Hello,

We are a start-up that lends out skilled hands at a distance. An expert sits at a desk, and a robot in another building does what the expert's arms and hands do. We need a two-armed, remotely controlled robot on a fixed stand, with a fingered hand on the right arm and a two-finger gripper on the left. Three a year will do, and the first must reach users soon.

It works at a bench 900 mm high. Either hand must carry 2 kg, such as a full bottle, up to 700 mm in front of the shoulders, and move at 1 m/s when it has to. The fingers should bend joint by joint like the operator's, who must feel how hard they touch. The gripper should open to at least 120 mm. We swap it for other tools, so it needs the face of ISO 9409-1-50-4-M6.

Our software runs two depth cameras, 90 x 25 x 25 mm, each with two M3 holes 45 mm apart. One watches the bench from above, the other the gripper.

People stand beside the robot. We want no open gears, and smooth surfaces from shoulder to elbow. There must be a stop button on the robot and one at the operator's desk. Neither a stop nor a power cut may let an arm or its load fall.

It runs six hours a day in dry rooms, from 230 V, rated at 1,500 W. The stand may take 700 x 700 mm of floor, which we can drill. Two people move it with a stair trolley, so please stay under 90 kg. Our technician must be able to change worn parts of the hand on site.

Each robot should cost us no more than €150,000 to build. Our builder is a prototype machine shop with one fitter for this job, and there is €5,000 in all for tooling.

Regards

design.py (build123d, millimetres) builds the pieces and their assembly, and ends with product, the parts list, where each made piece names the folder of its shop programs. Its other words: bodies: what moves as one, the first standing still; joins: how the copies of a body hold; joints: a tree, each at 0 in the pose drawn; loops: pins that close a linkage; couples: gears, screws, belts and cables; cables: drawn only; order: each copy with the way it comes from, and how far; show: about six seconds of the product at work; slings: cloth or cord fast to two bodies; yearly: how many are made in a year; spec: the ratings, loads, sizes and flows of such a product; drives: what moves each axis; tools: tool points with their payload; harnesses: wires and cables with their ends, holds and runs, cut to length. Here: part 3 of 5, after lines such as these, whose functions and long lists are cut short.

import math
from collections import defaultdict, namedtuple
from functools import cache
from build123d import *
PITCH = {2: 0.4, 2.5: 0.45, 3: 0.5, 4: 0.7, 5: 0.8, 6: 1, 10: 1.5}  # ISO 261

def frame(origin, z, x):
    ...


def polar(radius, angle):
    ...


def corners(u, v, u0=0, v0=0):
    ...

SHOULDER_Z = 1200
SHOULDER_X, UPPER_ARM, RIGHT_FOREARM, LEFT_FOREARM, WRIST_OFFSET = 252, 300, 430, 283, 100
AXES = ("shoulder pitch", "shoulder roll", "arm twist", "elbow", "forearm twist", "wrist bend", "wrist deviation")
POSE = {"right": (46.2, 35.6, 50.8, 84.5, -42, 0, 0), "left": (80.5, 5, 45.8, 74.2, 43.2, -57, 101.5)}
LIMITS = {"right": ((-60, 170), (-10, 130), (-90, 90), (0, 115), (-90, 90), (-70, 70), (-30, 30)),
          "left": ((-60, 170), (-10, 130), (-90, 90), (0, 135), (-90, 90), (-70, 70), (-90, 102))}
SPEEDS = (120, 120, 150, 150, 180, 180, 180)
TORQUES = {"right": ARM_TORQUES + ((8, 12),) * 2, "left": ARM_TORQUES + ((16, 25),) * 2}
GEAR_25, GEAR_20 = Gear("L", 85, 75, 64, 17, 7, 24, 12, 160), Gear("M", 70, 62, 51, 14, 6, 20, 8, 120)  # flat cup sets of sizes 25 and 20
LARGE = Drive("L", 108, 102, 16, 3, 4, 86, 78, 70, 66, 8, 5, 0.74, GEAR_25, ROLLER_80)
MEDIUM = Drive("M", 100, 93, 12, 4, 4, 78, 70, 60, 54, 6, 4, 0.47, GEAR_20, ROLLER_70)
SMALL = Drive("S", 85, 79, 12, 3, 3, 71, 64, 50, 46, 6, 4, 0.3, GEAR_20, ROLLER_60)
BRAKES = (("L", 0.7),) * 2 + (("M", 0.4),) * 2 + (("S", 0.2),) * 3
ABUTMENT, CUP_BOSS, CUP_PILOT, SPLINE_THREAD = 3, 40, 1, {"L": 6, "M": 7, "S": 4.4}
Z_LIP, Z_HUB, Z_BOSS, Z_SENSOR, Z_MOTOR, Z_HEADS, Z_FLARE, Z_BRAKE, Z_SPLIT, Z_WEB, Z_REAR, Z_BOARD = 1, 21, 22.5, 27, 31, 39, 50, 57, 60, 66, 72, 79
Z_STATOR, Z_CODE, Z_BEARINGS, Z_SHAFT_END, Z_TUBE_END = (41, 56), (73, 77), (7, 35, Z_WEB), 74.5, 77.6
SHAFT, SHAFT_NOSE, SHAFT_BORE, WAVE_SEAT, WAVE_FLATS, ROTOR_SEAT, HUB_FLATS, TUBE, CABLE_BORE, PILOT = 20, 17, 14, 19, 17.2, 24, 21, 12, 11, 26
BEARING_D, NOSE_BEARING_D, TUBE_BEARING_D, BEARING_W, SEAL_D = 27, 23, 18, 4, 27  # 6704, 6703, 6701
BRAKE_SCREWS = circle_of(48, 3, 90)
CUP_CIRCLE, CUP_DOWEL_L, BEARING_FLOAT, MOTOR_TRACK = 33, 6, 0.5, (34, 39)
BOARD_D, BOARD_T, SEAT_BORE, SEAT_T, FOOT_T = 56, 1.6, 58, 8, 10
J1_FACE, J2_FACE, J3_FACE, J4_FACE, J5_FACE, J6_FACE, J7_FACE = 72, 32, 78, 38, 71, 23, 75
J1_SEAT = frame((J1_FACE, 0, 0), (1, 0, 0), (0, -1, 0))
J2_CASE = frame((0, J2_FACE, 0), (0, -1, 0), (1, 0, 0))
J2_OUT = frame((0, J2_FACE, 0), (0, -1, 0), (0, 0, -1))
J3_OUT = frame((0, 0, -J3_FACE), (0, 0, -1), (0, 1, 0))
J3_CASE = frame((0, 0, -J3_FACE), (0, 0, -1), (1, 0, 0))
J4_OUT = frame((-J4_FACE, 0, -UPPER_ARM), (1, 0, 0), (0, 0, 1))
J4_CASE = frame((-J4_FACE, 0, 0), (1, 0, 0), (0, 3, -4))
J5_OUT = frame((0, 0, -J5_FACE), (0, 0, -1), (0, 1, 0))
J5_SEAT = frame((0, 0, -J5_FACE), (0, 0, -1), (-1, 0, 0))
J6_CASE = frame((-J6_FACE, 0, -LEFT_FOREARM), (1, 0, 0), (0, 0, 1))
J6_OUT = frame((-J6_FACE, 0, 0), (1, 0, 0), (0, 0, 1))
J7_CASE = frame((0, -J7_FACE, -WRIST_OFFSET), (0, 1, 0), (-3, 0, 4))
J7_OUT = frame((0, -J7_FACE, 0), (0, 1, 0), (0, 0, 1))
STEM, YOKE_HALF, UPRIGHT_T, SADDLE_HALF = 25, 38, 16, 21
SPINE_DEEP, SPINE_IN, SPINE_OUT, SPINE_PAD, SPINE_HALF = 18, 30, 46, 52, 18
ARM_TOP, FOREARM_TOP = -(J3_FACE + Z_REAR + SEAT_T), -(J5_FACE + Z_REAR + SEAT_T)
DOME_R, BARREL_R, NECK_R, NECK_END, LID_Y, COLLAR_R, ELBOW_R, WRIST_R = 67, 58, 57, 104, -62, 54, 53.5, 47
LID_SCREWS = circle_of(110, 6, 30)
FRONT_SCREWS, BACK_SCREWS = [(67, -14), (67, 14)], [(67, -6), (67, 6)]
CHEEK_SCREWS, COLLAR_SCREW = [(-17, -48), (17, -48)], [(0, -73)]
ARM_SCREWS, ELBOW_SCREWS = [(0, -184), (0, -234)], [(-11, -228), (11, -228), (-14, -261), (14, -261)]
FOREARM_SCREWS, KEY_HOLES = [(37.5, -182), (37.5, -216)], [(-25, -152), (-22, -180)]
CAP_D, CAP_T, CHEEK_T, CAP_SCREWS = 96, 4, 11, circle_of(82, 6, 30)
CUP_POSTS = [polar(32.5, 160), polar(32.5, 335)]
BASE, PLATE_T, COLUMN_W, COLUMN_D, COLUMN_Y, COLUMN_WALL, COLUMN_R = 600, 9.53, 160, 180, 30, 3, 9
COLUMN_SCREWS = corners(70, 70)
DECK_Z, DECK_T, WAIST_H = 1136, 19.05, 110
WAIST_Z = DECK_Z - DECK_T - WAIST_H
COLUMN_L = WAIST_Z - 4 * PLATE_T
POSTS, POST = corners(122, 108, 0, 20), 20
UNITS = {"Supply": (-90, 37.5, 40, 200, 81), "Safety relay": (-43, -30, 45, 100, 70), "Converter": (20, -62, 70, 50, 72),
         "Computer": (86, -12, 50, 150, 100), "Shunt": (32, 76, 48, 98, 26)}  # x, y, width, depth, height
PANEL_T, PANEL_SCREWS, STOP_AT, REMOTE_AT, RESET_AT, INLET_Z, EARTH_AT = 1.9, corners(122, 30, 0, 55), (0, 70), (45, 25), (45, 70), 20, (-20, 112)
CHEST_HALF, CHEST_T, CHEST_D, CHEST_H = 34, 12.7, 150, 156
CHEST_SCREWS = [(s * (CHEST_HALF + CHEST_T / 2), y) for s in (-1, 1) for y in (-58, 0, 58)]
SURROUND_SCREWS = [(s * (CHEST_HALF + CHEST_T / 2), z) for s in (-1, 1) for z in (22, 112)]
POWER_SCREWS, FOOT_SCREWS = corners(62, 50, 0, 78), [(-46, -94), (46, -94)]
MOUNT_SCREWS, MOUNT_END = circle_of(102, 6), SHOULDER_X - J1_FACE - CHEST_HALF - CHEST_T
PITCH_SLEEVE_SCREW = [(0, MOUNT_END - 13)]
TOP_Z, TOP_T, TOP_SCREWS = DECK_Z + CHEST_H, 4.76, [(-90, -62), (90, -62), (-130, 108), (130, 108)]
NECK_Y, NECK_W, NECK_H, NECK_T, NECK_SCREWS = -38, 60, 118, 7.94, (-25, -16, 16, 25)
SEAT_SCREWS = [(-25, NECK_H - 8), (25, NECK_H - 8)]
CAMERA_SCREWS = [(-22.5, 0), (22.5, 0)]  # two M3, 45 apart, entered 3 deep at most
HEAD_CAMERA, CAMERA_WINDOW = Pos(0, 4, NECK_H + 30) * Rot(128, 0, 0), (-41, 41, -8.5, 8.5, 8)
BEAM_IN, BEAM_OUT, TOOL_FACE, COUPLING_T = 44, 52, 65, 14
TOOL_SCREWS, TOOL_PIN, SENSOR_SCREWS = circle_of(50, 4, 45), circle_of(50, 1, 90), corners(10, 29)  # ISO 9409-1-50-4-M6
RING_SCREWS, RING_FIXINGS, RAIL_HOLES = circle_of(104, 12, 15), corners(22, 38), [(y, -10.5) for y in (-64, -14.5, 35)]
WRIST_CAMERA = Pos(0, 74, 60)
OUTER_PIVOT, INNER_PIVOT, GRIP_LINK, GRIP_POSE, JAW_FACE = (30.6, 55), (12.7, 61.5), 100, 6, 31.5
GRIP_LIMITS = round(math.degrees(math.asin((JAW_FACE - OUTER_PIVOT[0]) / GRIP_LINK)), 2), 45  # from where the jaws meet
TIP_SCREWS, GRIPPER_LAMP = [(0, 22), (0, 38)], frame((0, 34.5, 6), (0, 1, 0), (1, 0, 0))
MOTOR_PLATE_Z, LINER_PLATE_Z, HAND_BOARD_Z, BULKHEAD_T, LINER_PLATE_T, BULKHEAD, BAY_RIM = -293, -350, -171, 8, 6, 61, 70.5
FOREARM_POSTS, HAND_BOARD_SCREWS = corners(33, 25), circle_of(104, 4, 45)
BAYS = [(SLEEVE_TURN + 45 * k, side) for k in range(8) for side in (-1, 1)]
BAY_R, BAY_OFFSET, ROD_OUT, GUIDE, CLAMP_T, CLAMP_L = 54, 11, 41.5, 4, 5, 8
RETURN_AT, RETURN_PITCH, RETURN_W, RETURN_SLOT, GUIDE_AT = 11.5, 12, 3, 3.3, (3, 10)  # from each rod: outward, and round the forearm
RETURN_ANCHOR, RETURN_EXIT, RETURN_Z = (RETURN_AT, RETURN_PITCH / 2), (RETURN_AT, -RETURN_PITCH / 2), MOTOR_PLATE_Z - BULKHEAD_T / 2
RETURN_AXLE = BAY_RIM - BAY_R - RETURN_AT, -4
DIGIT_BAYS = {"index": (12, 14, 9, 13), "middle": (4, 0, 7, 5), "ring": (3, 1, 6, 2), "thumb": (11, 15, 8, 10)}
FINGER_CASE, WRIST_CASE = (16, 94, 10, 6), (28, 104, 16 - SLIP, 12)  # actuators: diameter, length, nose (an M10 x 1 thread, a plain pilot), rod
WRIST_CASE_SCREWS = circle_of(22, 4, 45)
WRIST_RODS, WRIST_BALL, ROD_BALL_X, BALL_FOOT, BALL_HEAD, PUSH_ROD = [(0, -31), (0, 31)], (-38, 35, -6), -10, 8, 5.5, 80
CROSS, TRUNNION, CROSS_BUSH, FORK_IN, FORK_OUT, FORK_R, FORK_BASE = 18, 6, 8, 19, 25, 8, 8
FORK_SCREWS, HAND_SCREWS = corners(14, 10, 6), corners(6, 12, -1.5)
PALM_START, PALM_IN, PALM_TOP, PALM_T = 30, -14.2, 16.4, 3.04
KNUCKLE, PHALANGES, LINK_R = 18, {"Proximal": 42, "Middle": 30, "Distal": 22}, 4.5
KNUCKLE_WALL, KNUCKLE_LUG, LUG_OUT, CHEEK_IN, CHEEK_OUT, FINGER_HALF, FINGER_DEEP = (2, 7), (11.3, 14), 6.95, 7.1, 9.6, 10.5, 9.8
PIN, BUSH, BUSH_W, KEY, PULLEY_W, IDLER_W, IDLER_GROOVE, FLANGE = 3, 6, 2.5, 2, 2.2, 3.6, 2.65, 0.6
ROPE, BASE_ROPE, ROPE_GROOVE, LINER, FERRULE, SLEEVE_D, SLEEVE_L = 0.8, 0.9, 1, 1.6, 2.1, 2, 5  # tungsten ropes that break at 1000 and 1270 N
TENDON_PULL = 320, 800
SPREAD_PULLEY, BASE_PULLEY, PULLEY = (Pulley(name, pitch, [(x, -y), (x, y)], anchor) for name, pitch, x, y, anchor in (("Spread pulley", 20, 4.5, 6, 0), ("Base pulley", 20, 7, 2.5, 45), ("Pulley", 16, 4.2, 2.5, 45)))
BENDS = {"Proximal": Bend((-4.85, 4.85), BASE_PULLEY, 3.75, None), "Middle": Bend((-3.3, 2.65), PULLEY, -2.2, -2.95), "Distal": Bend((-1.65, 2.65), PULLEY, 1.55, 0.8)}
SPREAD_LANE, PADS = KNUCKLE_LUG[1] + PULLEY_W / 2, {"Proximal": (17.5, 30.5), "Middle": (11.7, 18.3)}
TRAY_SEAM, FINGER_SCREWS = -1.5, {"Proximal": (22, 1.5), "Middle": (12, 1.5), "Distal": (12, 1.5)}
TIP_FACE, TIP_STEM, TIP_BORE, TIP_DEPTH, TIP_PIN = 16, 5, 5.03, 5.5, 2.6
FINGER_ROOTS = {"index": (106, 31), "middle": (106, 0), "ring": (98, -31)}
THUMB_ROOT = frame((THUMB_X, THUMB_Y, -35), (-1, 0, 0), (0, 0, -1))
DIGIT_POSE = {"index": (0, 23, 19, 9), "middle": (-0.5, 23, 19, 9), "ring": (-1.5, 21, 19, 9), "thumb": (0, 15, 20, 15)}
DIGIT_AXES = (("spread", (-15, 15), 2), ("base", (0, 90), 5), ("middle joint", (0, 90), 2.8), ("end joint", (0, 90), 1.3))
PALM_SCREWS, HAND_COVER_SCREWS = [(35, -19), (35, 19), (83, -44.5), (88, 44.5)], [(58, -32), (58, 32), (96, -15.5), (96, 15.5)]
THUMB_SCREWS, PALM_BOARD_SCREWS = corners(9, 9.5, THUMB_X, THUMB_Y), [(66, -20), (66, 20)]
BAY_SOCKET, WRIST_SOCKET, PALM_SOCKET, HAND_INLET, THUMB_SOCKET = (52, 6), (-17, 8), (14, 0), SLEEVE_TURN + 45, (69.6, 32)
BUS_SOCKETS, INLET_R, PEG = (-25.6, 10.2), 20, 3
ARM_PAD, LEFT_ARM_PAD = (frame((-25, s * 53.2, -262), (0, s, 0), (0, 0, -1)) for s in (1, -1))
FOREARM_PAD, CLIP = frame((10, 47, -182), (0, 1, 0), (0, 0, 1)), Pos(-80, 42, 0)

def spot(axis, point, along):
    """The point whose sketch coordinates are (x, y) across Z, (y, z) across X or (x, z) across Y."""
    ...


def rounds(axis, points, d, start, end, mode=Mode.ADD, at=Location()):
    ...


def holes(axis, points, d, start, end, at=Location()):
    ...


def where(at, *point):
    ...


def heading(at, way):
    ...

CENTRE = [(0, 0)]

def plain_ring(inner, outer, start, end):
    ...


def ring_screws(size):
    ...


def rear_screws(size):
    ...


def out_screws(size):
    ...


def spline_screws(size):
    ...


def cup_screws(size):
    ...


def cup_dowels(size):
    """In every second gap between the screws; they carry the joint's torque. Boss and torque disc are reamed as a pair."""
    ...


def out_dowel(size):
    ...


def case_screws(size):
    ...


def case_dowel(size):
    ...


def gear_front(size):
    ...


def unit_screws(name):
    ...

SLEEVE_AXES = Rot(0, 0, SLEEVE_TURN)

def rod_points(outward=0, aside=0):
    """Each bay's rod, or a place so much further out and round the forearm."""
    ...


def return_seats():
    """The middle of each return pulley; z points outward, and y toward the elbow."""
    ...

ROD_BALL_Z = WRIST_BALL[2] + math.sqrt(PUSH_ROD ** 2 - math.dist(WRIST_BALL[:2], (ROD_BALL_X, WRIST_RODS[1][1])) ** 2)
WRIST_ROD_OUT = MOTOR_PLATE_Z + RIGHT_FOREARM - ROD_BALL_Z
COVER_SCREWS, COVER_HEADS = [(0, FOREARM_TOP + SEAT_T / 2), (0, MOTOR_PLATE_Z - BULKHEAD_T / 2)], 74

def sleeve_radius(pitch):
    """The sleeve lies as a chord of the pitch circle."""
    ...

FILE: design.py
@cache
def make_hand_board():
    with BuildPart() as board:
        rounds("Z", CENTRE, 120, 0, BOARD_T)
        holes("Z", CENTRE, 16, 0, BOARD_T)
        holes("Z", FOREARM_POSTS, 11.5, 0, BOARD_T)
        holes("Z", HAND_BOARD_SCREWS, 3.2, 0, BOARD_T)
        holes("Z", [(INLET_R + 4.32, y) for y in (-2.34, 2.36)], PEG, 0, BOARD_T, Rot(0, 0, -HAND_INLET))  # pegs of the Micro-Fit header
    return board.part


# Layout: each copy's place and body, its joins, and its step in the order of assembly
# Screws in metal are set with thread locker; glue on a round metal seat is retaining compound

pieces, places, bodies = {}, defaultdict(list), defaultdict(list, torso=[])
joins, joints, couples, loops, drives, cables, slings, order, harnesses = ([] for _ in range(9))
ALUMINIUM, HARD_ALUMINIUM, STEEL = "aluminium 6061-T6", "aluminium 7075-T6", "mild steel S235"
WHITE, BLACK, CHARCOAL, BARE, DARK_STEEL = "#f1f0e8 plastic", "#17181b anodised", "#34363a plastic", "aluminium", "blackened steel"
UP, DOWN, FLIP = (0, 0, 1), (0, 0, -1), Rot(180, 0, 0)


def made(name, material, finish, like=None):
    pieces[name] = {"folder": (like or name).lower().replace(" ", "_"), "material": material, "finish": finish}
    return name


def bought(name, sold_as, finish="steel", grams=None, threads=(), **more):
    pieces[name] = {"bought": sold_as, "finish": finish, **({"grams": grams} if grams else {}), **({"threads": threads} if threads else {}), **more}
    return name


def thread(axis, points, m, start, end, male=False, pitch=None):
    return [{"male": male, "d": m, "pitch": pitch or PITCH[m], "from": spot(axis, p, start), "to": spot(axis, p, end)} for p in points]


def copy(piece, body, at):
    places[piece].append(at)
    bodies[body].append(f"{piece}-{len(places[piece])}")
    return bodies[body][-1]


def step(steps, copies, at, way, travel):
    steps.append({"put": copies, "from": heading(at, way), "travel": travel} if any("put" in s for s in steps) else {"put": copies})


def fit(steps, piece, body, at, way=UP, travel=100, **join):
    name = copy(piece, body, at)
    step(steps, [name], at, way, travel)
    joins.extend([name, other, how] for how, other in join.items())
    return name


def fit_group(steps, name, group, at, way, travel=150):
    steps.append({"group": name, "steps": group})
    step(steps, ["@" + name], at, way, travel)


def facing(axis, point, along, sign):
    return Plane(spot(axis, point, along), z_dir=spot(axis, (0, 0), sign)).location


def fasten(steps, piece, body, at, axis, points, along, sign, travel=40):
    """Screws whose heads lie at along and look toward sign, or pins that run from along toward sign."""
    names = [copy(piece, body, at * facing(axis, p, along, sign)) for p in points]
    step(steps, names, at, spot(axis, (0, 0), sign), travel)
    return names


def cap(m, length):
    return bought(f"Cap screw M{m}x{length}", f"ISO4762 M{m}x{length}", DARK_STEEL)


def flat(m, length):
    return bought(f"Flat screw M{m}x{length}", f"ISO10642 M{m}x{length}", DARK_STEEL)


def tapping(d, length):
    return bought(f"Tapping screw {d}x{length}", f"TAPPING {d}x{length}")


def pin(d, length):
    return bought(f"Pin {d}x{length}", f"hardened dowel pin ISO 8734, {d}x{length}")


def rope_sleeve():
    return bought("Rope sleeve", f"swaged stainless rope stop sleeve {SLEEVE_D}x{SLEEVE_L}", grams=0.1)


BEARINGS = {"Shaft": ("6704", SHAFT, BEARING_D, BEARING_W, 6), "Nose": ("6703", SHAFT_NOSE, NOSE_BEARING_D, BEARING_W, 4), "Tube": ("6701", TUBE, TUBE_BEARING_D, BEARING_W, 3)}


def race(kind, outer):
    _, bore, outside, width, _ = BEARINGS[kind]
    split = bore + 0.35 * (outside - bore)
    return plain_ring(split + 0.06, outside, 0, width) if outer else plain_ring(bore, split, 0, width)


def bearing(steps, kind, housing, outer_body, inner_body, at, way, travel=30):
    """Presses a ball bearing into its housing, and gives its inner ring. Its C3 clearance allows for two pressed rings."""
    code, bore, outside, width, grams = BEARINGS[kind]
    outer, inner = (copy(bought(f"{kind} bearing {part}", f"ball bearing {code}ZZ C3 {bore}x{outside}x{width}", grams=grams / 2), body, at) for part, body in (("outer", outer_body), ("inner", inner_body)))
    step(steps, [outer, inner], at, way, travel)
    if housing:
        joins.append([outer, housing, "press"])
    return inner


def hinge(name, on, moves, at, axis, limits=None, posed=0, **more):
    joints.append({"name": name, "type": "hinge", "on": on, "moves": moves, "at": at.position, "axis": heading(at, axis), **({"range": [v - posed for v in limits]} if limits else {}), **more})


Built = namedtuple("Built", "steps size at board stator brake sensor")
built, seated, bolted, mounts = {}, {}, {}, {}


def fit_mount(steps, key, on, body, at, point=(0, 0, 0), up=UP, along=(1, 0, 0)):
    seat = at * frame(point, up, along)
    mounts[key] = fit(steps, bought("Tie mount", "self-adhesive cable tie mount 10x10", "white plastic", 0.3), body, seat, UP, 10, glue=on), seat


def build_drive(side, axis, size, body, at, out_body, out_at, ratio_sign):
    """One joint drive: its housing rides on body, its output on out_body."""
    name, steps, gear, output, disc, s = f"{side} {AXES[axis]}", [], [], [], [], size.size
    spin, finish, g, front = name + " rotor", BARE if size is SMALL else BLACK, size.gear.size, gear_front(size)
    weight, gear_weight = (size.motor / LARGE.motor) ** 2, (size.gear.spline / GEAR_25.spline) ** 2 * size.gear.length / GEAR_25.length
    motor = f"frameless brushless motor kit {size.motor}x10, 48 V, {size.torque} N m"
    gears = f"flat strain wave gear set, {size.gear.spline}x{size.gear.length}, {size.gear.ratio}:1"
    rollers = f"crossed roller bearing {size.roller.code} {size.roller.bore}x{size.roller.outside}x{size.roller.width}"
    b, braking = BRAKES[axis]
    brake_unit = f"spring-applied brake 44x8.5 with lugs, 48 V 5 W, {braking} N m"
    housing = fit(steps, made(f"Motor housing {s}", ALUMINIUM, finish), body, at)
    windings = fit(steps, bought(f"Stator {s}", motor, "copper", round(180 * weight)), body, at, glue=housing)
    middle = bearing(steps, "Shaft", housing, body, spin, at * Pos(0, 0, Z_BEARINGS[1]), DOWN)
    shaft = fit(steps, made("Rotor shaft", "alloy steel 42CrMo4", "steel"), spin, at, press=middle)
    magnets = fit(steps, bought(f"Rotor {s}", motor, "nickel", round(0.066 * ((0.6 * size.motor) ** 2 - ROTOR_SEAT ** 2))), spin, at, glue=shaft)
    brake = copy(bought(f"Brake magnet {b}", brake_unit, DARK_STEEL, 50, thread("Z", BRAKE_SCREWS, 2.5, Z_WEB, Z_WEB - 5)), body, at)
    step(steps, [brake, copy(bought(f"Brake disc {b}", brake_unit, grams=8), spin, at)], at, UP, 50)
    joins.append([bearing(steps, "Shaft", None, body, spin, at * Pos(0, 0, Z_BEARINGS[2]), UP), shaft, "press"])
    fit(steps, bought("Preload washer", "wave spring washer 24x26.6, free height 1.5", grams=0.3, flexible=True), body, at)
    lid = fit(steps, made(f"Brake housing {s}", ALUMINIUM, finish), body, at)
    joins.append([*fasten(steps, pin(3, 20), body, at, "Z", case_dowel(size), Z_SPLIT - 4, 1), lid, "press"])  # clocks both housings and the link
    fasten(steps, cap(2.5, 16), body, at, "Z", case_screws(size), Z_REAR - 3, 1)
    fasten(steps, bought("Board standoff", "hex standoff M2.5x7, male-female", "brass", 1, thread("Z", CENTRE, 2.5, 0, -10, True) + thread("Z", CENTRE, 2.5, 7, 2)), body, at, "Z", BRAKE_SCREWS, Z_REAR, 1)
    fit(steps, bought("Motor code ring", f"encoder ring magnet {MOTOR_TRACK[1]} mm of bonded NdFeB with the motor's number of poles on its face, on a steel hub", DARK_STEEL, 10), spin, at, glue=shaft)

    flange = fit(output, made(f"Output flange {s}", HARD_ALUMINIUM, BARE), out_body, out_at)
    tube = fit(output, made("Centre tube", "stainless steel 304", "steel"), out_body, out_at, glue=flange)
    joins.append([bearing(output, "Nose", flange, out_body, spin, at * Pos(0, 0, Z_BEARINGS[0]), UP, 90), shaft, "press"])
    joins.append([*fasten(output, pin(3, 8), out_body, out_at, "Z", out_dowel(size), 4, -1), flange, "press"])

    fit(gear, made(f"Bearing housing {s}", HARD_ALUMINIUM, finish), body, at)
    rollers_weight = 0.005 * (size.roller.outside ** 2 - size.roller.bore ** 2) * size.roller.width
    outer, inner = (copy(bought(f"Roller {part} {s}", rollers, grams=round(rollers_weight / 2)), *on) for part, on in (("outer", (body, at)), ("inner", (out_body, out_at))))
    step(gear, [outer, inner], at, UP, 30)
    fit(gear, made(f"Gear housing {s}", ALUMINIUM, finish), body, at)
    fit_group(gear, name + " output", output, at, DOWN if size is LARGE else UP, 100)
    joins.append([inner, flange, "press"])
    if size is not LARGE:
        fit(gear, made(f"Clamp ring {s}", HARD_ALUMINIUM, BARE), out_body, out_at, DOWN, 20, glue=flange)
    cup = copy(bought(f"Flexspline {g}", gears, grams=round(55 * gear_weight), threads=thread("Z", cup_screws(size), 3, Z_SENSOR + CUP_PILOT, Z_BOSS)), body, at)
    wave = copy(bought(f"Wave generator {g}", gears, grams=round(80 * gear_weight)), spin, at)
    spline = copy(bought(f"Circular spline {g}", gears, grams=round(110 * gear_weight)), out_body, out_at)
    step(gear, [cup, wave, spline], at, UP, 80)
    fasten(gear, cap(3, 10 if size is SMALL else 12), out_body, out_at, "Z", spline_screws(size), front + size.gear.teeth, 1, 80)
    sensor = fit(disc, bought(f"Torque sensor {s}", f"strain gauge torque disc {size.outer} mm with amplifier, 3.3 V", finish, round(85 * weight)), body, at)
    joins.extend([key, sensor, "press"] for key in fasten(disc, pin(3, CUP_DOWEL_L), body, at, "Z", cup_dowels(size), Z_MOTOR, -1))
    fit_group(gear, name + " torque disc", disc, at, UP, 100)
    fit(gear, bought("Shaft seal", "radial lip seal G 19x27x4", "black rubber", 2, material="rubber NBR"), body, at, press=sensor)
    fasten(gear, cap(3, 8), body, at, "Z", cup_screws(size), Z_MOTOR, 1, 60)
    fit_group(steps, name + " gear", gear, at, DOWN, 100)
    joins.append([wave, shaft, "glue"])
    fasten(steps, cap(size.ring_screw, 35), body, at, "Z", ring_screws(size), Z_HEADS, 1, 80)
    joins.append([bearing(steps, "Tube", shaft, spin, out_body, at * Pos(0, 0, Z_SHAFT_END - BEARING_W), UP), tube, "press"])
    fit(steps, bought("Output code ring", "two-track nonius magnet disc 30 mm, absolute over one turn", DARK_STEEL, 5), out_body, out_at, glue=tube)
    board = fit(steps, made("Drive board", "FR4", "green"), body, at * Pos(0, 0, Z_BOARD))
    fasten(steps, cap(2.5, 5), body, at, "Z", BRAKE_SCREWS, Z_BOARD + BOARD_T, 1)

    joint = next(j for j in joints if j["name"] == name)
    joints.append({"name": spin, "type": "hinge", "on": body, "moves": spin, "at": at.position, "axis": joint["axis"]})
    couples.append({"follows": spin, "drive": name, "ratio": ratio_sign * (size.gear.ratio + 1), "between": [wave, spline], "unit": True})  # one more, as the flexspline stands
    drives.append({"joint": name, "by": [windings, magnets], "rated": TORQUES[side][axis][0], "peak": TORQUES[side][axis][1], "speed": SPEEDS[axis], "brake": True})
    built[side, axis] = Built(steps, size, at, board, windings, brake, sensor)
    return built[side, axis]


def seat_drive(steps, side, axis, body):
    drive = built[side, axis]
    fit_group(steps, f"{side} {AXES[axis]} drive", drive.steps, drive.at, DOWN)
    seated[side, axis] = fasten(steps, cap(drive.size.screw, 30), body, drive.at, "Z", rear_screws(drive.size), Z_REAR + SEAT_T, 1)[-1]


def bolt_output(steps, side, axis, body, at, under_head):
    size = built[side, axis].size
    bolted[side, axis] = fasten(steps, cap(size.out_screw, 16 if under_head < FOOT_T else 20), body, at, "Z", out_screws(size), -under_head, -1, 25)[-1]


CHEST = {s: frame((s * CHEST_HALF, 0, DECK_Z), (s, 0, 0), (0, s, 0)) for s in (-1, 1)}
WAIST, DECK, TOP, NECK = Pos(0, 0, WAIST_Z), Pos(0, 0, DECK_Z), Pos(0, 0, TOP_Z), Pos(0, NECK_Y, TOP_Z + TOP_T)
PANEL = frame((0, POSTS[2][1] + POST / 2, WAIST_Z), (0, 1, 0), (-1, 0, 0))
RATINGS = {"Supply": ("enclosed, earthed power supply 200-240 V to 48 V 1500 W with fan, fused C14 inlet and blocking diode", BARE, 1300),
           "Safety relay": ("two-channel safety relay 48 V with monitored manual reset, signal contact, two safety outputs fused at 2 A and two contactors in series, 60 V 40 A", "yellow plastic", 450),
           "Converter": ("DC converter 48 V to 24 V 480 W", "black plastic", 480), "Computer": ("fanless computer 48 V 60 W with fused inlet, CAN, RS-485, USB 3, contact input, watchdog relay and wireless link", "black plastic", 1000),
           "Shunt": ("aluminium-clad braking resistor 6.8 ohm 150 W with thermal switch", BARE, 180)}

def build_pedestal():
    column, stand, t = [], Pos(0, COLUMN_Y, PLATE_T), "torso"
    tube = fit(column, made("Column", STEEL, "#eef0f2 paint"), t, stand * Pos(0, 0, PLATE_T))
    for z, way in ((0, DOWN), (PLATE_T + COLUMN_L, UP)):  # MIG fillets all round
        fit(column, made("Column flange", STEEL, "#eef0f2 paint"), t, stand * Pos(0, 0, z), way, weld=tube)
    fit(column, made("Base plate", STEEL, "#2a2b2e paint"), t, Pos(0, COLUMN_Y), DOWN)
    fasten(column, flat(10, 20), t, Pos(0, COLUMN_Y), "Z", COLUMN_SCREWS, 0, -1)
    for key, y, z in (("mains", 65, 660), ("stop", 30, 560)):
        fit_mount(column, key, tube, t, Pos(0, COLUMN_Y), (-COLUMN_W / 2, y, z), (-1, 0, 0), UP)
    fit_group(order, "column", column, stand, UP)
    fit(order, made("Waist plate", ALUMINIUM, BLACK), t, WAIST * Pos(0, 0, -PLATE_T))
    fasten(order, flat(10, 20), t, Pos(0, COLUMN_Y), "Z", COLUMN_SCREWS, WAIST_Z, 1)
    step(order, [copy(made("Waist post", ALUMINIUM, BLACK), t, WAIST * Pos(p)) for p in POSTS], WAIST, UP, 50)
    fasten(order, cap(6, 20), t, WAIST, "Z", POSTS, -PLATE_T, -1)
    for name, (x, y, *_) in UNITS.items():
        fit(order, bought(name, *RATINGS[name]), t, WAIST * Pos(x, y), UP, 130)
        fasten(order, cap(4, 10), t, WAIST, "Z", unit_screws(name), 2, 1)
    panel = fit(order, made("Rear panel", "aluminium 5052-H32", BLACK), t, PANEL)
    fasten(order, cap(4, 10), t, PANEL, "Z", PANEL_SCREWS, PANEL_T, 1)
    for name, sold_as, finish, at, m, grams in (("Stop button", "emergency stop button 22 mm, two break contacts", "red plastic", STOP_AT, 22, 45),
                                                ("Stop socket", "panel socket M12, 4 pins, for the operator's emergency stop", "nickel", REMOTE_AT, 16, 15),
                                                ("Reset button", "flush push button 16 mm, one make contact", "blue plastic", RESET_AT, 16, 10)):
        seat = PANEL * Pos(*at, PANEL_T)
        fit(order, bought(name, sold_as, finish, grams, thread("Z", CENTRE, m, 0, -12, True, 1.5)), t, seat)
        fit(order, bought(name + " nut", f"ring nut M{m}x1.5", "black plastic", 2, thread("Z", CENTRE, m, 0, -5, pitch=1.5)), t, PANEL * Pos(*at), DOWN, 45)
    fit(order, bought("Toothed washer", "toothed lock washer DIN 6798 A, M4", grams=0.2), t, WAIST * Pos(EARTH_AT))  # bites through the anodising
    fasten(order, bought("Earth stud", "ISO4762 M4x8", "brass"), t, WAIST, "Z", [EARTH_AT], 1.3, 1)


def build_chest(sides):
    steps, t = [], "torso"
    fit(steps, made("Deck", ALUMINIUM, BLACK), t, DECK * Pos(0, 0, -DECK_T))
    fasten(sides["left"], bought("Tall standoff", "hex standoff M3x8, male-female", "brass", 2, thread("Z", CENTRE, 3, 0, -6, True) + thread("Z", CENTRE, 3, 8, 2)), t, CHEST[1], "Z", POWER_SCREWS, 0, -1)
    fit(sides["left"], made("Power board", "FR4", "black"), t, POWER_BOARD)
    fasten(sides["left"], cap(3, 6), t, POWER_BOARD, "Z", POWER_SCREWS, BOARD_T, 1)
    for side, group in sides.items():
        fit_group(steps, side + " shoulder", group, DECK, UP, 60)
    fasten(steps, cap(6, 30), t, DECK, "Z", CHEST_SCREWS, -DECK_T, -1)
    fit_group(order, "chest", steps, DECK, UP)
    return fasten(order, cap(6, 30), t, DECK, "Z", POSTS, 0, 1)[-1]


POWER_BOARD = CHEST[1] * Rot(0, 180, 0) * Pos(0, 0, 8)


def fit_camera(steps, body, at):
    sold_as = "USB 3 depth camera 90x25x25, 5 V 3 W"
    step(steps, [copy(bought("Camera", sold_as, BARE, 66, thread("Z", CAMERA_SCREWS, 3, 0, 5)), body, at), copy(bought("Camera window", sold_as, "#0b0f14 plastic", 6), body, at)], at, UP, 60)
    fasten(steps, cap(3, 6), body, at, "Z", CAMERA_SCREWS, -3, -1, 15)


def build_head():
    top, eye, t = [], [], "torso"
    back = DECK * frame((0, CHEST_D / 2, 0), (0, 1, 0), (-1, 0, 0))
    fit(order, made("Chest back", "aluminium 5052-H32", BLACK), t, back)
    fasten(order, cap(3, 8), t, back, "Z", SURROUND_SCREWS, PANEL_T, 1)
    plate = fit(top, made("Top plate", ALUMINIUM, BLACK), t, TOP)
    for key, point, along in (("hand", (-72, -18), (-1, -2, 0)), ("head", (-98, 66), (-1, 0, 0)), ("tool", (80, 30), (1, 0, 0))):
        fit_mount(top, key, plate, t, TOP, (*point, TOP_T), UP, along)
    fit(top, made("Neck", ALUMINIUM, "#d9cfb8 paint"), t, NECK)
    fasten(top, cap(4, 12), t, NECK, "Z", [(x, 0) for x in NECK_SCREWS], -TOP_T, -1)
    fit(top, made("Top cover", "PETG", WHITE), t, TOP, DOWN)
    fasten(top, tapping(2.9, 13), t, TOP, "Z", TOP_SCREWS, TOP_T, 1)
    fit_group(order, "top", top, TOP, UP)
    fasten(order, cap(6, 16), t, TOP, "Z", CHEST_SCREWS, TOP_T, 1)
    fit(eye, made("Camera seat", "resin", WHITE), t, NECK)
    fit_camera(eye, t, NECK * HEAD_CAMERA)
    fit_group(order, "head", eye, NECK, UP)
    fasten(order, cap(3, 10), t, NECK, "Y", SEAT_SCREWS, NECK_T / 2 + 4, 1)
    fit(order, made("Chest surround", "PETG", WHITE), t, DECK, (0, -1, 0))
    fasten(order, cap(3, 10), t, DECK, "Y", SURROUND_SCREWS, -CHEST_D / 2 - 4, -1)
    fasten(order, cap(4, 10), t, DECK, "Z", FOOT_SCREWS, 3, 1)


LINKS, links = ("shoulder", "bracket", "upper arm", "elbow yoke", "forearm"), {}


def build_shoulder(side, s):
    """Sets out five axes with their drives, and gives the steps for the first two. Both arms share their metal pieces, turned over for the left."""
    q, left = POSE[side], s > 0
    shoulder, bracket, arm, elbow, forearm = names = [f"{side} {n}" for n in LINKS]
    f1 = Pos(s * SHOULDER_X, 0, SHOULDER_Z) * Rot(-q[0], 0, 0)
    f2 = f1 * Rot(0, -s * q[1], 0)
    f3 = f2 * Rot(0, 0, -s * q[2])
    f4 = f3 * Pos(0, 0, -UPPER_ARM) * Rot(-q[3], 0, 0)
    f5 = f4 * Rot(0, 0, -s * q[4])
    for k, (at, axis) in enumerate(((f1, (-1, 0, 0)), (f2, (0, -s, 0)), (f3, (0, 0, -s)), (f4, (-1, 0, 0)), (f5, (0, 0, -s)))):
        hinge(f"{side} {AXES[k]}", (["torso"] + names)[k], names[k], at, axis, LIMITS[side][k], q[k])
    f1, f3, f4 = f1 * Rot(0, 180 * left, 0), f3 * Rot(0, 0, 180 * left), f4 * Rot(0, 0, 180 * left)
    links[side] = [f1, f2, f3, f4, f5]
    root = frame((s * (SHOULDER_X - J1_FACE), 0, SHOULDER_Z), (-s, 0, 0), (0, 1, 0))
    build_drive(side, 0, LARGE, "torso", root, shoulder, f1 * J1_SEAT, 1)
    build_drive(side, 1, LARGE, shoulder, f1 * J2_CASE, bracket, f2 * J2_OUT, 1)
    build_drive(side, 2, MEDIUM, arm, f3 * J3_CASE, bracket, f2 * J3_OUT, -1)
    build_drive(side, 3, MEDIUM, elbow, f4 * J4_CASE, arm, f3 * J4_OUT, -1)
    build_drive(side, 4, MEDIUM, forearm, f5 * J5_SEAT, elbow, f4 * J5_OUT, -1)

    steps = []
    fit(steps, made("Shoulder mount", ALUMINIUM, BLACK), "torso", root)
    fit(steps, made("Shoulder sleeve", "PETG", WHITE), "torso", root, DOWN)
    for way in (-1, 1):
        fasten(steps, cap(3, 6), "torso", root, "X", PITCH_SLEEVE_SCREW, way * 49, way)
    seat_drive(steps, side, 0, "torso")
    fit(steps, made("Chest plate", ALUMINIUM, BLACK), "torso", CHEST[s], DOWN)
    fasten(steps, cap(5, 20), "torso", root, "Z", MOUNT_SCREWS, MOUNT_END + CHEST_T, 1)
    yoke = fit(steps, made("Shoulder yoke", HARD_ALUMINIUM, BLACK), shoulder, f1, (-1, 0, 0))
    fit_mount(steps, (side, "yoke"), yoke, shoulder, f1, (J1_FACE - FOOT_T, -22, 0), (-1, 0, 0), (0, -1, 0))
    bolt_output(steps, side, 0, shoulder, f1 * J1_SEAT, FOOT_T)
    seat_drive(steps, side, 1, shoulder)
    fit(steps, made("Shoulder dome", "PETG", WHITE), shoulder, f1, (0, -1, 0))
    fasten(steps, cap(3, 8), shoulder, f1, "Y", FRONT_SCREWS, J2_FACE - Z_REAR - SEAT_T - 3, -1)
    fit(steps, made("Shoulder back", "PETG", WHITE), shoulder, f1, (0, 1, 0))
    fasten(steps, cap(3, 8), shoulder, f1, "Y", BACK_SCREWS, 45, 1)
    return steps


def build_arm(side):
    (_, f2, f3, f4, f5), left = links[side], side == "left"
    _, bracket, arm, elbow, forearm = (f"{side} {n}" for n in LINKS)
    upper, collar = [], []
    spine = fit(upper, made("Upper arm frame", HARD_ALUMINIUM, BLACK), arm, f3)
    fit_mount(upper, (side, "arm"), spine, arm, f3, (-SPINE_OUT, 0, -248), (-1, 0, 0), DOWN)
    seat_drive(upper, side, 2, arm)
    angle = fit(collar, made("Shoulder bracket", HARD_ALUMINIUM, BARE), bracket, f2)
    fit_mount(collar, (side, "bracket"), angle, bracket, f2, (0, J2_FACE + FOOT_T, -30), (0, 1, 0), DOWN)
    fit_mount(collar, (side, "foot"), angle, bracket, f2, (0, 21, FOOT_T - J3_FACE), UP, (0, -1, 0))
    fit(collar, made("Arm collar", "PETG", WHITE), bracket, f2, DOWN)
    for way in (-1, 1):
        fasten(collar, cap(3, 8), bracket, f2, "X", COLLAR_SCREW, way * 43, way)
    fit_group(upper, side + " collar", collar, f2, UP)
    bolt_output(upper, side, 2, bracket, f2 * J3_OUT, FOOT_T)
    fit_group(order, side + " upper arm", upper, f2, (0, 1, 0))
    bolt_output(order, side, 1, bracket, f2 * J2_OUT, FOOT_T)

    lower = []
    (build_left_forearm if left else build_right_forearm)(lower, forearm, f5)
    yoke = fit(lower, made("Elbow yoke", HARD_ALUMINIUM, BLACK), elbow, f4)
    bolt_output(lower, side, 4, elbow, f4 * J5_OUT, FOOT_T)
    fit_mount(lower, (side, "elbow"), yoke, elbow, f4, (24, SADDLE_HALF, -39), (0, 1, 0), (-1, 0, 0))
    seat_drive(lower, side, 3, elbow)
    fit_group(order, side + " forearm", lower, f3, (1, 0, 0))
    bolt_output(order, side, 3, arm, f3 * J4_OUT, FOOT_T)


def close_arm(side):
    (f1, f2, f3, *_), hand = links[side], side.title()
    shoulder, bracket, arm = (f"{side} {n}" for n in ("shoulder", "bracket", "upper arm"))
    lid = f1 * frame((0, LID_Y, 0), (0, -1, 0), (1, 0, 0))
    fit(order, made("Dome lid", "PETG", WHITE), shoulder, lid, UP, 30)
    fasten(order, tapping(2.2, 9.5), shoulder, lid, "Z", LID_SCREWS, 4, 1)
    cheek = fit(order, made("Cheek cover", "PETG", WHITE), bracket, f2, (0, 1, 0), 40)
    fasten(order, cap(3, 8), bracket, f2, "Y", CHEEK_SCREWS, J2_FACE + UPRIGHT_T + 3, 1)
    if side == "right":
        fit(order, made("Cable clip", "PETG", WHITE), bracket, f2 * CLIP, (-1, 0, 0), 20, glue=cheek)
    else:
        fit_mount(order, (side, "cheek"), cheek, bracket, f2, (0, 56, 0), (0, 1, 0), (1, 0, 0))
    fit(order, made(hand + " inner arm shell", "PETG", WHITE), arm, f3, (1, 0, 0))
    fasten(order, cap(3, 10), arm, f3, "X", ARM_SCREWS, 3 - SPINE_DEEP, 1, 100)
    shell = fit(order, made(hand + " outer arm shell", "PETG", WHITE), arm, f3, (-1, 0, 0))
    fit_mount(order, (side, "shell"), shell, arm, f3 * (ARM_PAD if side == "right" else LEFT_ARM_PAD))
    fit(order, made("Elbow cover", "PETG", WHITE), arm, f3, (-1, 0, 0))
    fasten(order, cap(3, 8), arm, f3, "X", ELBOW_SCREWS, -SPINE_PAD - 3, -1)


def build_left_forearm(steps, body, at):
    spine = fit(steps, made("Forearm frame", HARD_ALUMINIUM, BLACK), body, at)
    fit_mount(steps, ("left", "frame"), spine, body, at, (Z_REAR + SEAT_T - J6_FACE, 0, -228), (1, 0, 0), DOWN)
    seat_drive(steps, "left", 4, body)


def fit_orange_cap(body, output):
    at = output * Pos(0, 0, -CHEEK_T) * FLIP
    fit(order, made("Orange cap", "resin", "#e2762d paint"), body, at, UP, 30)
    fasten(order, cap(2.5, 8), body, at, "Z", CAP_SCREWS, 2, 1)


def build_left_wrist():
    f5, q, forearm, link, tool = links["left"][4], POSE["left"], "left forearm", "left wrist link", "left tool"
    f6 = f5 * Pos(0, 0, -LEFT_FOREARM) * Rot(-q[5], 0, 0)
    f7 = f6 * Pos(0, 0, -WRIST_OFFSET) * Rot(0, q[6], 0)
    face = f7 * FLIP
    links["left"] += [f6, f7]
    hinge("left wrist bend", forearm, link, f6, (-1, 0, 0), LIMITS["left"][5], q[5])
    hinge("left wrist deviation", link, tool, f7, (0, 1, 0), LIMITS["left"][6], q[6])
    build_drive("left", 5, SMALL, forearm, f5 * J6_CASE, link, f6 * J6_OUT, 1)
    build_drive("left", 6, SMALL, link, f6 * J7_CASE, tool, f7 * J7_OUT, 1)
    seat_drive(order, "left", 5, forearm)
    for name, way in (("Front forearm shell", -1), ("Back forearm shell", 1)):
        fit(order, made(name, "PETG", WHITE), forearm, f5, (0, way, 0), 60)
        fasten(order, cap(3, 8), forearm, f5, "Y", FOREARM_SCREWS, way * (SPINE_HALF + 3), way)
    fit_mount(order, ("left", "forearm"), "Back forearm shell-1", forearm, f5 * FOREARM_PAD)
    fit(order, made("Wrist link", HARD_ALUMINIUM, BARE), link, f6, (-1, 0, 0))
    bolt_output(order, "left", 5, link, f6 * J6_OUT, CHEEK_T - 4)
    seat_drive(order, "left", 6, link)
    cup = fit(order, made("Wrist cup", "PETG", WHITE), link, f6 * J7_CASE)
    fit_mount(order, ("left", "cup"), cup, link, f6, (0, 48, -WRIST_OFFSET), (0, 1, 0), UP)
    fasten(order, cap(3, 8), link, f6 * J7_CASE, "Z", CUP_POSTS, Z_REAR + SEAT_T + 3, 1, 60)
    fit_orange_cap(link, f6 * J6_OUT)
    bracket, collar = [], []
    fit(bracket, made("Tool bracket", HARD_ALUMINIUM, BARE), tool, f7)
    fit(bracket, bought("Wrist sensor", "six-axis force sensor 75x13 with ISO 9409-1-50-4-M6 face, CAN with terminator, 48 V", BARE, 140,
                        thread("Z", SENSOR_SCREWS, 5, BEAM_OUT, BEAM_OUT + 10) + thread("Z", TOOL_SCREWS, 6, TOOL_FACE, TOOL_FACE - 10)), tool, face)
    fasten(bracket, flat(5, 16), tool, face, "Z", SENSOR_SCREWS, BEAM_IN, -1)
    fit(collar, made("Camera collar", "PETG", "#e9ebf2 plastic"), tool, face)
    fit(collar, made("Collar ring", "PETG", "#e9ebf2 plastic"), tool, face)
    fasten(collar, bought("Collar screw", "TAPPING 2.9x13", DARK_STEEL), tool, face, "Z", RING_SCREWS, TOOL_FACE, 1)
    fit_camera(collar, tool, face * WRIST_CAMERA)
    fit_group(bracket, "camera collar", collar, face, UP)
    fasten(bracket, cap(3, 20), tool, face, "Z", RING_FIXINGS, TOOL_FACE, 1)
    fit_group(order, "tool bracket", bracket, f7, (0, -1, 0))
    bolt_output(order, "left", 6, tool, f7 * J7_OUT, CHEEK_T - 4)
    fit_orange_cap(tool, f7 * J7_OUT)
    coupling = face * Pos(0, 0, TOOL_FACE)
    fit(order, bought("Gripper coupling", "gripper coupling with spring contacts, for ISO 9409-1-50-4-M6", BLACK, 125, thread("Z", corners(14, 29), 5, COUPLING_T, 1)), tool, coupling)
    fasten(order, cap(6, 16), tool, coupling, "Z", TOOL_SCREWS, 7.5, 1)
    build_gripper(tool, coupling * Pos(0, 0, COUPLING_T))


def build_gripper(tool, at):
    unit = "two-finger gripper 140 mm with motor and self-locking worm gearbox, 24 V 1 A"
    base = copy(bought("Gripper base", unit, "#24262b paint", 560), tool, at)
    worm = copy(bought("Gripper worm", unit, grams=30), "gripper worm", at)
    hinge("gripper worm", tool, "gripper worm", at, UP)
    parts, jaws = [base, worm, copy(bought("Gripper lens", unit, "#2f7bff plastic", 0.1), tool, at * GRIPPER_LAMP)], []
    for k, name in enumerate(("grip", "second grip")):
        half = at * Rot(0, 0, 180 * k)
        outer, inner = (half * Pos(x, 0, z) * Rot(0, GRIP_POSE, 0) for x, z in (OUTER_PIVOT, INNER_PIVOT))
        tip = outer * Pos(0, 0, GRIP_LINK) * Rot(0, -GRIP_POSE, 0)
        parts += [copy(bought("Gripper knuckle", unit, BARE, 25), name + " finger", outer), copy(bought("Gripper finger", unit, "#24262b paint", 65), name + " finger", outer),
                  copy(bought("Gripper bar", unit, BLACK, 45), name + " bar", inner), copy(bought("Gripper tip", unit, BLACK, 20), name + " tip", tip)]
        hinge(name, tool, name + " finger", outer, (0, 1, 0), None if k else GRIP_LIMITS, GRIP_POSE)
        hinge(name + " bar", tool, name + " bar", inner, (0, 1, 0))
        hinge(name + " tip", name + " finger", name + " tip", tip, (0, 1, 0))
        loops.append({"between": [name + " bar", name + " tip"], "at": where(inner, 0, 0, GRIP_LINK), "axis": heading(half, (0, 1, 0))})
        jaws.append((name + " tip", tip))
    couples.append({"follows": "gripper worm", "drive": "grip", "ratio": 40, "between": [worm, "Gripper knuckle-1"], "unit": True})
    couples.append({"follows": "second grip", "drive": "gripper worm", "ratio": 1 / 40, "between": ["Gripper knuckle-2", worm], "unit": True})
    drives.append({"joint": "grip", "by": [base, worm], "rated": 6, "peak": 12, "speed": 60, "brake": True})
    step(order, parts, at, UP, 50)
    fasten(order, cap(5, 35), tool, at, "Z", corners(14, 29), 26, 1, 90)
    for body, tip in jaws:
        fit(order, made("Gripper jaw", "PETG", "#f3f4f8 plastic"), body, tip, (0, math.copysign(1, heading(tip, (0, 1, 0)).Y), 0), 35)
        fasten(order, tapping(2.9, 13), body, tip, "X", TIP_SCREWS, -11, 1)


bays = []
MOTOR_PLATE = Pos(0, 0, MOTOR_PLATE_Z)


def build_right_forearm(steps, body, at):
    bulkhead = fit(steps, made("Rear bulkhead", ALUMINIUM, BARE), body, at)
    fit_mount(steps, "bulkhead", bulkhead, body, at * Rot(0, 0, HAND_INLET), (BULKHEAD, 0, FOREARM_TOP + SEAT_T / 2), (1, 0, 0), DOWN)
    fasten(steps, made("Long post", ALUMINIUM, BARE), body, at, "Z", FOREARM_POSTS, FOREARM_TOP, -1)
    fasten(steps, flat(5, 16), body, at, "Z", FOREARM_POSTS, FOREARM_TOP + SEAT_T, 1)
    seat_drive(steps, "right", 4, body)
    fasten(steps, bought("Long standoff", "hex standoff M3x20, male-female", "brass", 4, thread("Z", CENTRE, 3, 0, -6, True) + thread("Z", CENTRE, 3, 20, 14)), body, at, "Z", HAND_BOARD_SCREWS, FOREARM_TOP, -1)
    fit(steps, made("Hand board", "FR4", "green"), body, at * Pos(0, 0, HAND_BOARD_Z) * FLIP, UP, 130)
    fasten(steps, cap(3, 6), body, at, "Z", HAND_BOARD_SCREWS, HAND_BOARD_Z - BOARD_T, -1)


def build_right_wrist():
    f5, q, forearm, cross, hand = links["right"][4], POSE["right"], "right forearm", "right wrist cross", "right hand"
    centre = f5 * Pos(0, 0, -RIGHT_FOREARM)
    f6 = centre * Rot(0, -q[5], 0)
    f7 = f6 * Rot(q[6], 0, 0)
    palm = f7 * frame((0, 0, 0), (-1, 0, 0), (0, 0, -1))
    links["right"] += [f6, palm]
    hinge("right wrist bend", forearm, cross, f6, (0, -1, 0), LIMITS["right"][5], q[5])
    hinge("right wrist deviation", cross, hand, f7, (1, 0, 0), LIMITS["right"][6], q[6])

    pack = []
    plate = fit(pack, made("Motor plate", ALUMINIUM, BARE), forearm, f5)
    joins.extend([guide, plate, "press"] for guide in fasten(pack, pin(GUIDE, 60), forearm, f5, "Z", rod_points(*GUIDE_AT), MOTOR_PLATE_Z - 1, -1))
    step(pack, [copy(made("Return pulley", "phosphor bronze", "bronze"), forearm, f5 * seat) for seat in return_seats()], f5, UP, 20)
    joins.extend([*fasten(pack, pin(PIN, 8), forearm, f5 * seat, "Z", CENTRE, RETURN_AXLE[1], 1, 15), plate, "press"] for seat in return_seats())
    unit = f"linear actuator 16 mm: brushless motor with encoder, spring-applied brake and CAN driver, 24 V 18 W, planetary gear 16:1, ball screw of 2 mm lead, {TENDON_PULL[0]} N, {TENDON_PULL[1]} N peak, 40 mm stroke"
    for k, (bay, point) in enumerate(zip(BAYS, rod_points())):
        seat, slide = f5 * MOTOR_PLATE * Pos(point) * FLIP, f"tendon rod {k + 1}"
        case = copy(bought("Finger actuator", unit, DARK_STEEL, 66, thread("Z", CENTRE, FINGER_CASE[2], 0, BULKHEAD_T, True, 1)), forearm, seat)
        rod = copy(bought("Finger actuator rod", unit, grams=8, threads=thread("Z", CENTRE, 3, ROD_OUT, ROD_OUT - 7)), slide, seat)
        step(pack, [case, rod], seat, DOWN, 120)
        bays.append((bay, slide, seat, case, rod, seat * Pos(0, 0, ROD_OUT) * Rot(0, 0, -bay[0])))
    step(pack, [copy(made("Tendon clamp", "phosphor bronze", "bronze"), slide, clamp) for _, slide, *_, clamp in bays], f5, DOWN, 30)
    for place in (Pos(0, 0, CLAMP_T - 10 - SLEEVE_L / 2), Pos(RETURN_ANCHOR[0], -RETURN_ANCHOR[1], CLAMP_L - SLEEVE_L / 2)):
        step(pack, [copy(rope_sleeve(), slide, clamp * place) for _, slide, *_, clamp in bays], f5, DOWN, 30)
    terminal = bought("Rope terminal", "hollow rope anchor screw M3x10", grams=1, threads=thread("Z", CENTRE, 3, 0, -10, True))
    step(pack, [copy(terminal, slide, clamp * Pos(0, 0, CLAMP_T)) for _, slide, *_, clamp in bays], f5, DOWN, 30)
    unit = "face-mounted linear actuator 28 mm with guided rod: hollow brushless motor with encoder, brake and CAN driver, 24 V 60 W, ball screw of 1 mm lead, 500 N, 750 N peak, 90 mm stroke"
    for k, point in enumerate(WRIST_RODS):
        seat, slide = f5 * MOTOR_PLATE * Pos(point) * FLIP, f"wrist rod {k + 1}"
        pair = [copy(bought("Wrist actuator", unit, DARK_STEEL, 260, thread("Z", WRIST_CASE_SCREWS, 3, 0, -10)), forearm, seat),
                copy(bought("Wrist actuator rod", unit, grams=70, threads=thread("X", [(0, WRIST_ROD_OUT)], 4, ROD_BALL_X + BALL_FOOT, 6)), slide, seat)]
        step(pack, pair, seat, DOWN, 170)
        fasten(pack, cap(3, 16), forearm, seat, "Z", WRIST_CASE_SCREWS, BULKHEAD_T, 1, 80)  # they clock the rod's flat toward its ball
        joints.append({"name": slide, "type": "slide", "on": forearm, "moves": slide, "at": seat.position, "axis": heading(seat, UP)})
        drives.append({"joint": "right " + AXES[5 + k], "by": pair, "rated": TORQUES["right"][5][0], "peak": TORQUES["right"][5][1], "speed": SPEEDS[5], "brake": True, "with": "right " + AXES[6 - k]})
    fit_group(order, "actuator pack", pack, f5, DOWN)
    fasten(order, made("Short post", ALUMINIUM, BARE), forearm, f5, "Z", FOREARM_POSTS, MOTOR_PLATE_Z - BULKHEAD_T, -1)
    front = []
    fit(front, made("Liner plate", ALUMINIUM, BARE), forearm, f5)
    adjuster = bought("Liner adjuster", "hollow adjusting screw M3x6 with locking patch", "brass", 0.7, thread("Z", CENTRE, 3, 0, -LINER_PLATE_T, True))
    fasten(front, adjuster, forearm, f5, "Z", rod_points() + rod_points(*RETURN_EXIT), LINER_PLATE_Z - LINER_PLATE_T, -1)
    fork = fit(front, made("Wrist fork", HARD_ALUMINIUM, BARE), forearm, centre, DOWN)
    fit_wrist_bushes(front, "Y", fork, forearm, centre)
    fit_mount(front, "fork", fork, forearm, f5, (-14, 0, LINER_PLATE_Z - LINER_PLATE_T - 5.2), (-1, 0, 0), DOWN)
    fasten(front, cap(5, 16), forearm, f5, "Z", FORK_SCREWS, LINER_PLATE_Z, 1)
    fit_group(order, "wrist fork", front, f5, DOWN)
    fasten(order, flat(5, 70), forearm, f5, "Z", FOREARM_POSTS, LINER_PLATE_Z - LINER_PLATE_T, -1, 80)
    spider = fit(order, made("Wrist cross", "alloy steel 42CrMo4", DARK_STEEL), cross, f6, DOWN)

    def trunnions(axis):
        for side in (-1, 1):
            fit(order, bought("Trunnion", "hardened dowel pin with M4 pulling thread, 6x14", grams=3), cross, f6 * facing(axis, (0, 0), side * (CROSS - 7), side), UP, 40, press=spider)
    trunnions("Y")
    fit_group(order, "hand", build_hand(hand, palm, f7), f7, DOWN)
    trunnions("X")
    unit = "link 80 mm with two wide-angle rod ends, bore 4"
    for k, side in enumerate((-1, 1)):
        x, y, z = WRIST_BALL
        far, near = Vector(x, side * y, z), Vector(ROD_BALL_X, WRIST_RODS[k][1], ROD_BALL_Z)
        slide, link = f"wrist rod {k + 1}", f"push rod {k + 1}"
        balls = (slide, centre * frame(near, (-1, 0, 0), UP)), (hand, centre * frame(far, (0, side, 0), UP))
        parts = [copy(bought("Push rod", unit, grams=20), link, centre * frame(near, far - near, Vector(0, 1, 0).cross(far - near))), *(copy(bought("Rod end ball", unit, grams=6), *ball) for ball in balls)]
        order.append({"put": parts, "path": [where(centre, *move) - centre.position for move in ((0, 0, -15), (0, 100 * side, 0))]})
        for body, at in balls:
            fasten(order, cap(4, 20), body, at, "Z", CENTRE, BALL_HEAD, 1, 20.5)
        joints.append({"name": link, "type": "ball", "on": slide, "moves": link, "at": where(centre, *near), "axis": heading(centre, far - near)})
        loops.append({"between": [link, hand], "type": "ball", "at": where(centre, *far), "axis": heading(centre, far - near)})


def fit_wrist_bushes(steps, axis, fork, body, at):
    for side in (-1, 1):
        fit(steps, bought("Wrist bush", "flanged PTFE-lined steel bush 6x8x7", "bronze", 1.5), body, at * facing(axis, (0, 0), side * FORK_IN, side), DOWN, 12, press=fork)


def dress_forearm():
    f5, body = links["right"][4], "right forearm"
    halves = [f5 * SLEEVE_AXES * Rot(0, 0, turn) for turn in (0, 180)]
    for at in halves:
        fit(order, made("Forearm cover", "PETG", CHARCOAL), body, at, (1, 0, 0))
        for point, length in zip(COVER_SCREWS, (20, 10)):
            fasten(order, flat(3, length), body, at, "X", [point], COVER_HEADS, 1)
    for k, at in enumerate(halves):
        fit(order, made("Sleeve panel", "fabric", "#1d2125 fabric"), body, at, (1, 0, 0))
        fit(order, made("Cuff panel", "fabric", "#171718 fabric"), body, at, (1, 0, 0), sew=f"Sleeve panel-{k + 1}")
    for k, (name, side) in enumerate((("Palm glove panel", 1), ("Back glove panel", -1)), 1):
        fit(order, made(name, "fabric", "#1d2125 fabric"), "right hand", f5, (side, 0, 0), sew=f"Cuff panel-{k}")
        slings.append([f"Cuff panel-{k}", body, "right hand"])
    joins.append(["Back glove panel-1", "Hand cover-1", "glue"])  # hook-and-loop tape, so that the sleeve peels off
    joins.extend([a, b, "sew"] for a, b in (("Sleeve panel-1", "Sleeve panel-2"), ("Cuff panel-1", "Cuff panel-2"), ("Palm glove panel-1", "Back glove panel-1")))


digits = {}


def build_digit(digit, root):
    """Knuckle and three segments. Each joint has a drive pulley, bonded and keyed by two pins, and idlers for the loops that pass it.
    The ropes are laid in from the back, and their bare tails threaded through the knuckle, before the covers are screwed on."""
    steps, sleeves, q = [], [], DIGIT_POSE[digit]

    def key_pulley(steps, pulley, link, body, seat, side):
        pocket = seat * Rot(0, 0, pulley.anchor)
        name = fit(steps, made(pulley.name, "alloy steel 42CrMo4", DARK_STEEL), body, pocket, (*polar(1, 180 - pulley.anchor), 0), 30, glue=link)
        sleeves.append((body, pocket * frame((sleeve_radius(pulley.pitch), 0, 0), (0, 1, 0), (1, 0, 0))))
        start = side * (PULLEY_W / 2 - 2) if side else -PULLEY_W / 2 - 2
        joins.extend([key, link, "press"] for key in fasten(steps, pin(KEY, 4), body, seat, "Z", pulley.keys, start, side or 1))
        return name
    at, body = root * Rot(0, 0, q[0]), digit + " knuckle"
    parent = fit(steps, made("Knuckle", HARD_ALUMINIUM, BLACK), body, at)
    key_pulley(steps, SPREAD_PULLEY, parent, body, at * Pos(0, 0, SPREAD_LANE), 0)
    hinge(f"{digit} spread", "right hand", body, at, UP, DIGIT_AXES[0][1], q[0])
    chain, reach = [(body, at)], KNUCKLE
    for k, (name, length) in enumerate(PHALANGES.items(), 1):
        on, body, at, segment, bend = body, f"{digit} {name.lower()} segment", at * Pos(reach, 0, 0) * Rot(0, q[k], 0), [], BENDS[name]

        def lane(y):
            return at * frame((0, y, 0), (0, -1, 0), (1, 0, 0))
        link = fit(segment, made(name + " link", HARD_ALUMINIUM, BLACK), body, at)
        key_pulley(segment, bend.pulley, link, body, lane(bend.lane), -math.copysign(1, bend.lane))
        if name == "Distal":
            tip = at * frame((TIP_FACE, 0, 0), (1, 0, 0), (0, 1, 0))
            sensor = fit(segment, bought("Fingertip sensor", "six-axis fingertip force sensor 13 mm with cross-drilled stem, 3.3 V", DARK_STEEL, 6), body, tip, glue=link)
            joins.append([*fasten(segment, pin(KEY, 8), body, at, "Z", [(TIP_FACE - TIP_PIN, 0)], -4, 1, 20), link, "press"])
            fit(segment, made("Fingertip", "rubber", "#1b1b1d rubber"), body, tip, glue=sensor)
            fit(segment, bought("Pulley spacer", "nylon spacer 3.05x6x2", "white plastic", 0.1), body, lane(bend.slot[0] + 1.05), (-1, 0, 0), 30)
        tray = fit(segment, made(name + " tray", "resin", "#26272a plastic"), body, at, DOWN, 20, glue=link)
        if name in PADS:
            fit(segment, bought(name + " pad", f"tactile sensor pad 18x{PADS[name][1] - PADS[name][0]:g}", "black rubber", 0.5), body, at, DOWN, 20, glue=tray)
        for further in list(BENDS.values())[k:]:
            fit(segment, made("Idler", "phosphor bronze", "bronze"), body, lane(further.idlers), (-1, 0, 0), 30)
        fit_group(steps, body, segment, at, (1, 0, 0), 40)
        for side in (-1, 1):
            fit(steps, made("Finger bush", "phosphor bronze", "bronze"), on, at * facing("Y", (0, 0), side * CHEEK_IN, side), UP, 30, press=parent)
        joins.append([*fasten(steps, pin(PIN, 20), body, at, "Y", CENTRE, -10, 1), link, "press"])
        hinge(f"{digit} {DIGIT_AXES[k][0]}", on, body, at, (0, 1, 0), DIGIT_AXES[k][1], q[k])
        chain.append((body, at))
        parent, reach = link, length
    for body, at in sleeves:
        fit(steps, rope_sleeve(), body, at, (1, 0, 0), 6)
    screw = bought("Cover screw", "wafer head screw M2x4, head 4x0.5", DARK_STEEL, 0.1, thread("Z", CENTRE, 2, 0, -4, True))
    for name, (body, at) in zip(PHALANGES, chain[1:]):
        fit(steps, made(name + " cover", "resin", "#26272a plastic"), body, at, UP, 30)
        for side in (-1, 1):
            fasten(steps, screw, body, at, "Y", [FINGER_SCREWS[name]], side * FINGER_HALF, side, 15)
    digits[digit] = chain
    return steps

def build_hand(hand, palm, wrist):
    steps, lid = [], palm * Pos(0, 0, PALM_TOP)
    tray = fit(steps, made("Palm frame", ALUMINIUM, BLACK), hand, palm)
    joins.extend([bush, tray, "press"] for bush in fasten(steps, "Finger bush", hand, palm, "Z", FINGER_ROOTS.values(), PALM_IN, -1, 10))
    fit_wrist_bushes(steps, "X", fit(steps, made("Hand fork", HARD_ALUMINIUM, BARE), hand, wrist), hand, wrist)
    fasten(steps, cap(3, 16), hand, wrist, "Z", HAND_SCREWS, FORK_BASE - PALM_START, 1)
    thumb = fit(steps, made("Thumb base", HARD_ALUMINIUM, BLACK), hand, palm * THUMB_ROOT, (1, 0, 0))
    fasten(steps, cap(2.5, 8), hand, palm, "Z", THUMB_SCREWS, PALM_IN, 1)
    plate = fit(steps, made("Palm plate", ALUMINIUM, BLACK), hand, lid)
    fasten(steps, cap(2.5, 8), hand, lid, "Z", PALM_SCREWS, PALM_T, 1)
    roots = {**{name: palm * Pos(p) for name, p in FINGER_ROOTS.items()}, "thumb": palm * THUMB_ROOT}
    for n, (digit, root) in enumerate(roots.items()):
        body = digit + " knuckle"
        fit_group(steps, digit, build_digit(digit, root), root, (1, 0, 0))
        for housing, z, way in [(thumb, PALM_IN, -1), (thumb, PALM_TOP, 1)] if digit == "thumb" else [(plate, PALM_TOP, 1)]:
            fit(steps, "Finger bush", hand, root * facing("Z", (0, 0), z, way), UP, 10, press=housing)
        for length, way in ((6, -1), (8, 1)):
            joins.append([*fasten(steps, pin(PIN, length), body, root, "Z", CENTRE, way * KNUCKLE_LUG[0], way, 15), f"Knuckle-{n + 1}", "press"])
        for k, ((axis, _, peak), pulley) in enumerate(zip(DIGIT_AXES, (SPREAD_PULLEY, BASE_PULLEY, PULLEY, PULLEY))):
            number = DIGIT_BAYS[digit][k]
            _, slide, seat, case, rod, _ = bays[number]
            passed = [f"{digit} {name}" for name, *_ in DIGIT_AXES[1:k]]
            joints.append({"name": slide, "type": "slide", "on": "right forearm", "moves": slide, "at": seat.position, "axis": heading(seat, UP)})
            couples.extend({"follows": slide, "drive": joint, "ratio": -math.radians(pulley.pitch / 2), "cable": True} for joint in [f"{digit} {axis}", *passed])
            drives.append({"joint": f"{digit} {axis}", "by": [case, rod], "rated": round(0.4 * peak, 1), "peak": peak, "speed": 180, "brake": True, **({"with": passed[-1]} if passed else {})})
            lay_tendon(number, palm, root, digits[digit][:k + 1])
    back = lid * Pos(0, 0, PALM_T)
    fasten(steps, bought("Board spacer", "nylon spacer 2.7x5x2", "white plastic", 0.1), hand, back, "Z", PALM_BOARD_SCREWS, 0, 1)
    for point in FINGER_ROOTS.values():
        fit(steps, made("Knuckle board", "FR4", "black"), hand, back * Pos(point), UP, 20, glue=plate)
    fit(steps, made("Palm board", "FR4", "green"), hand, back * Pos(0, 0, 2))
    fasten(steps, cap(2.5, 6), hand, back, "Z", PALM_BOARD_SCREWS, 2 + BOARD_T, 1)
    return steps
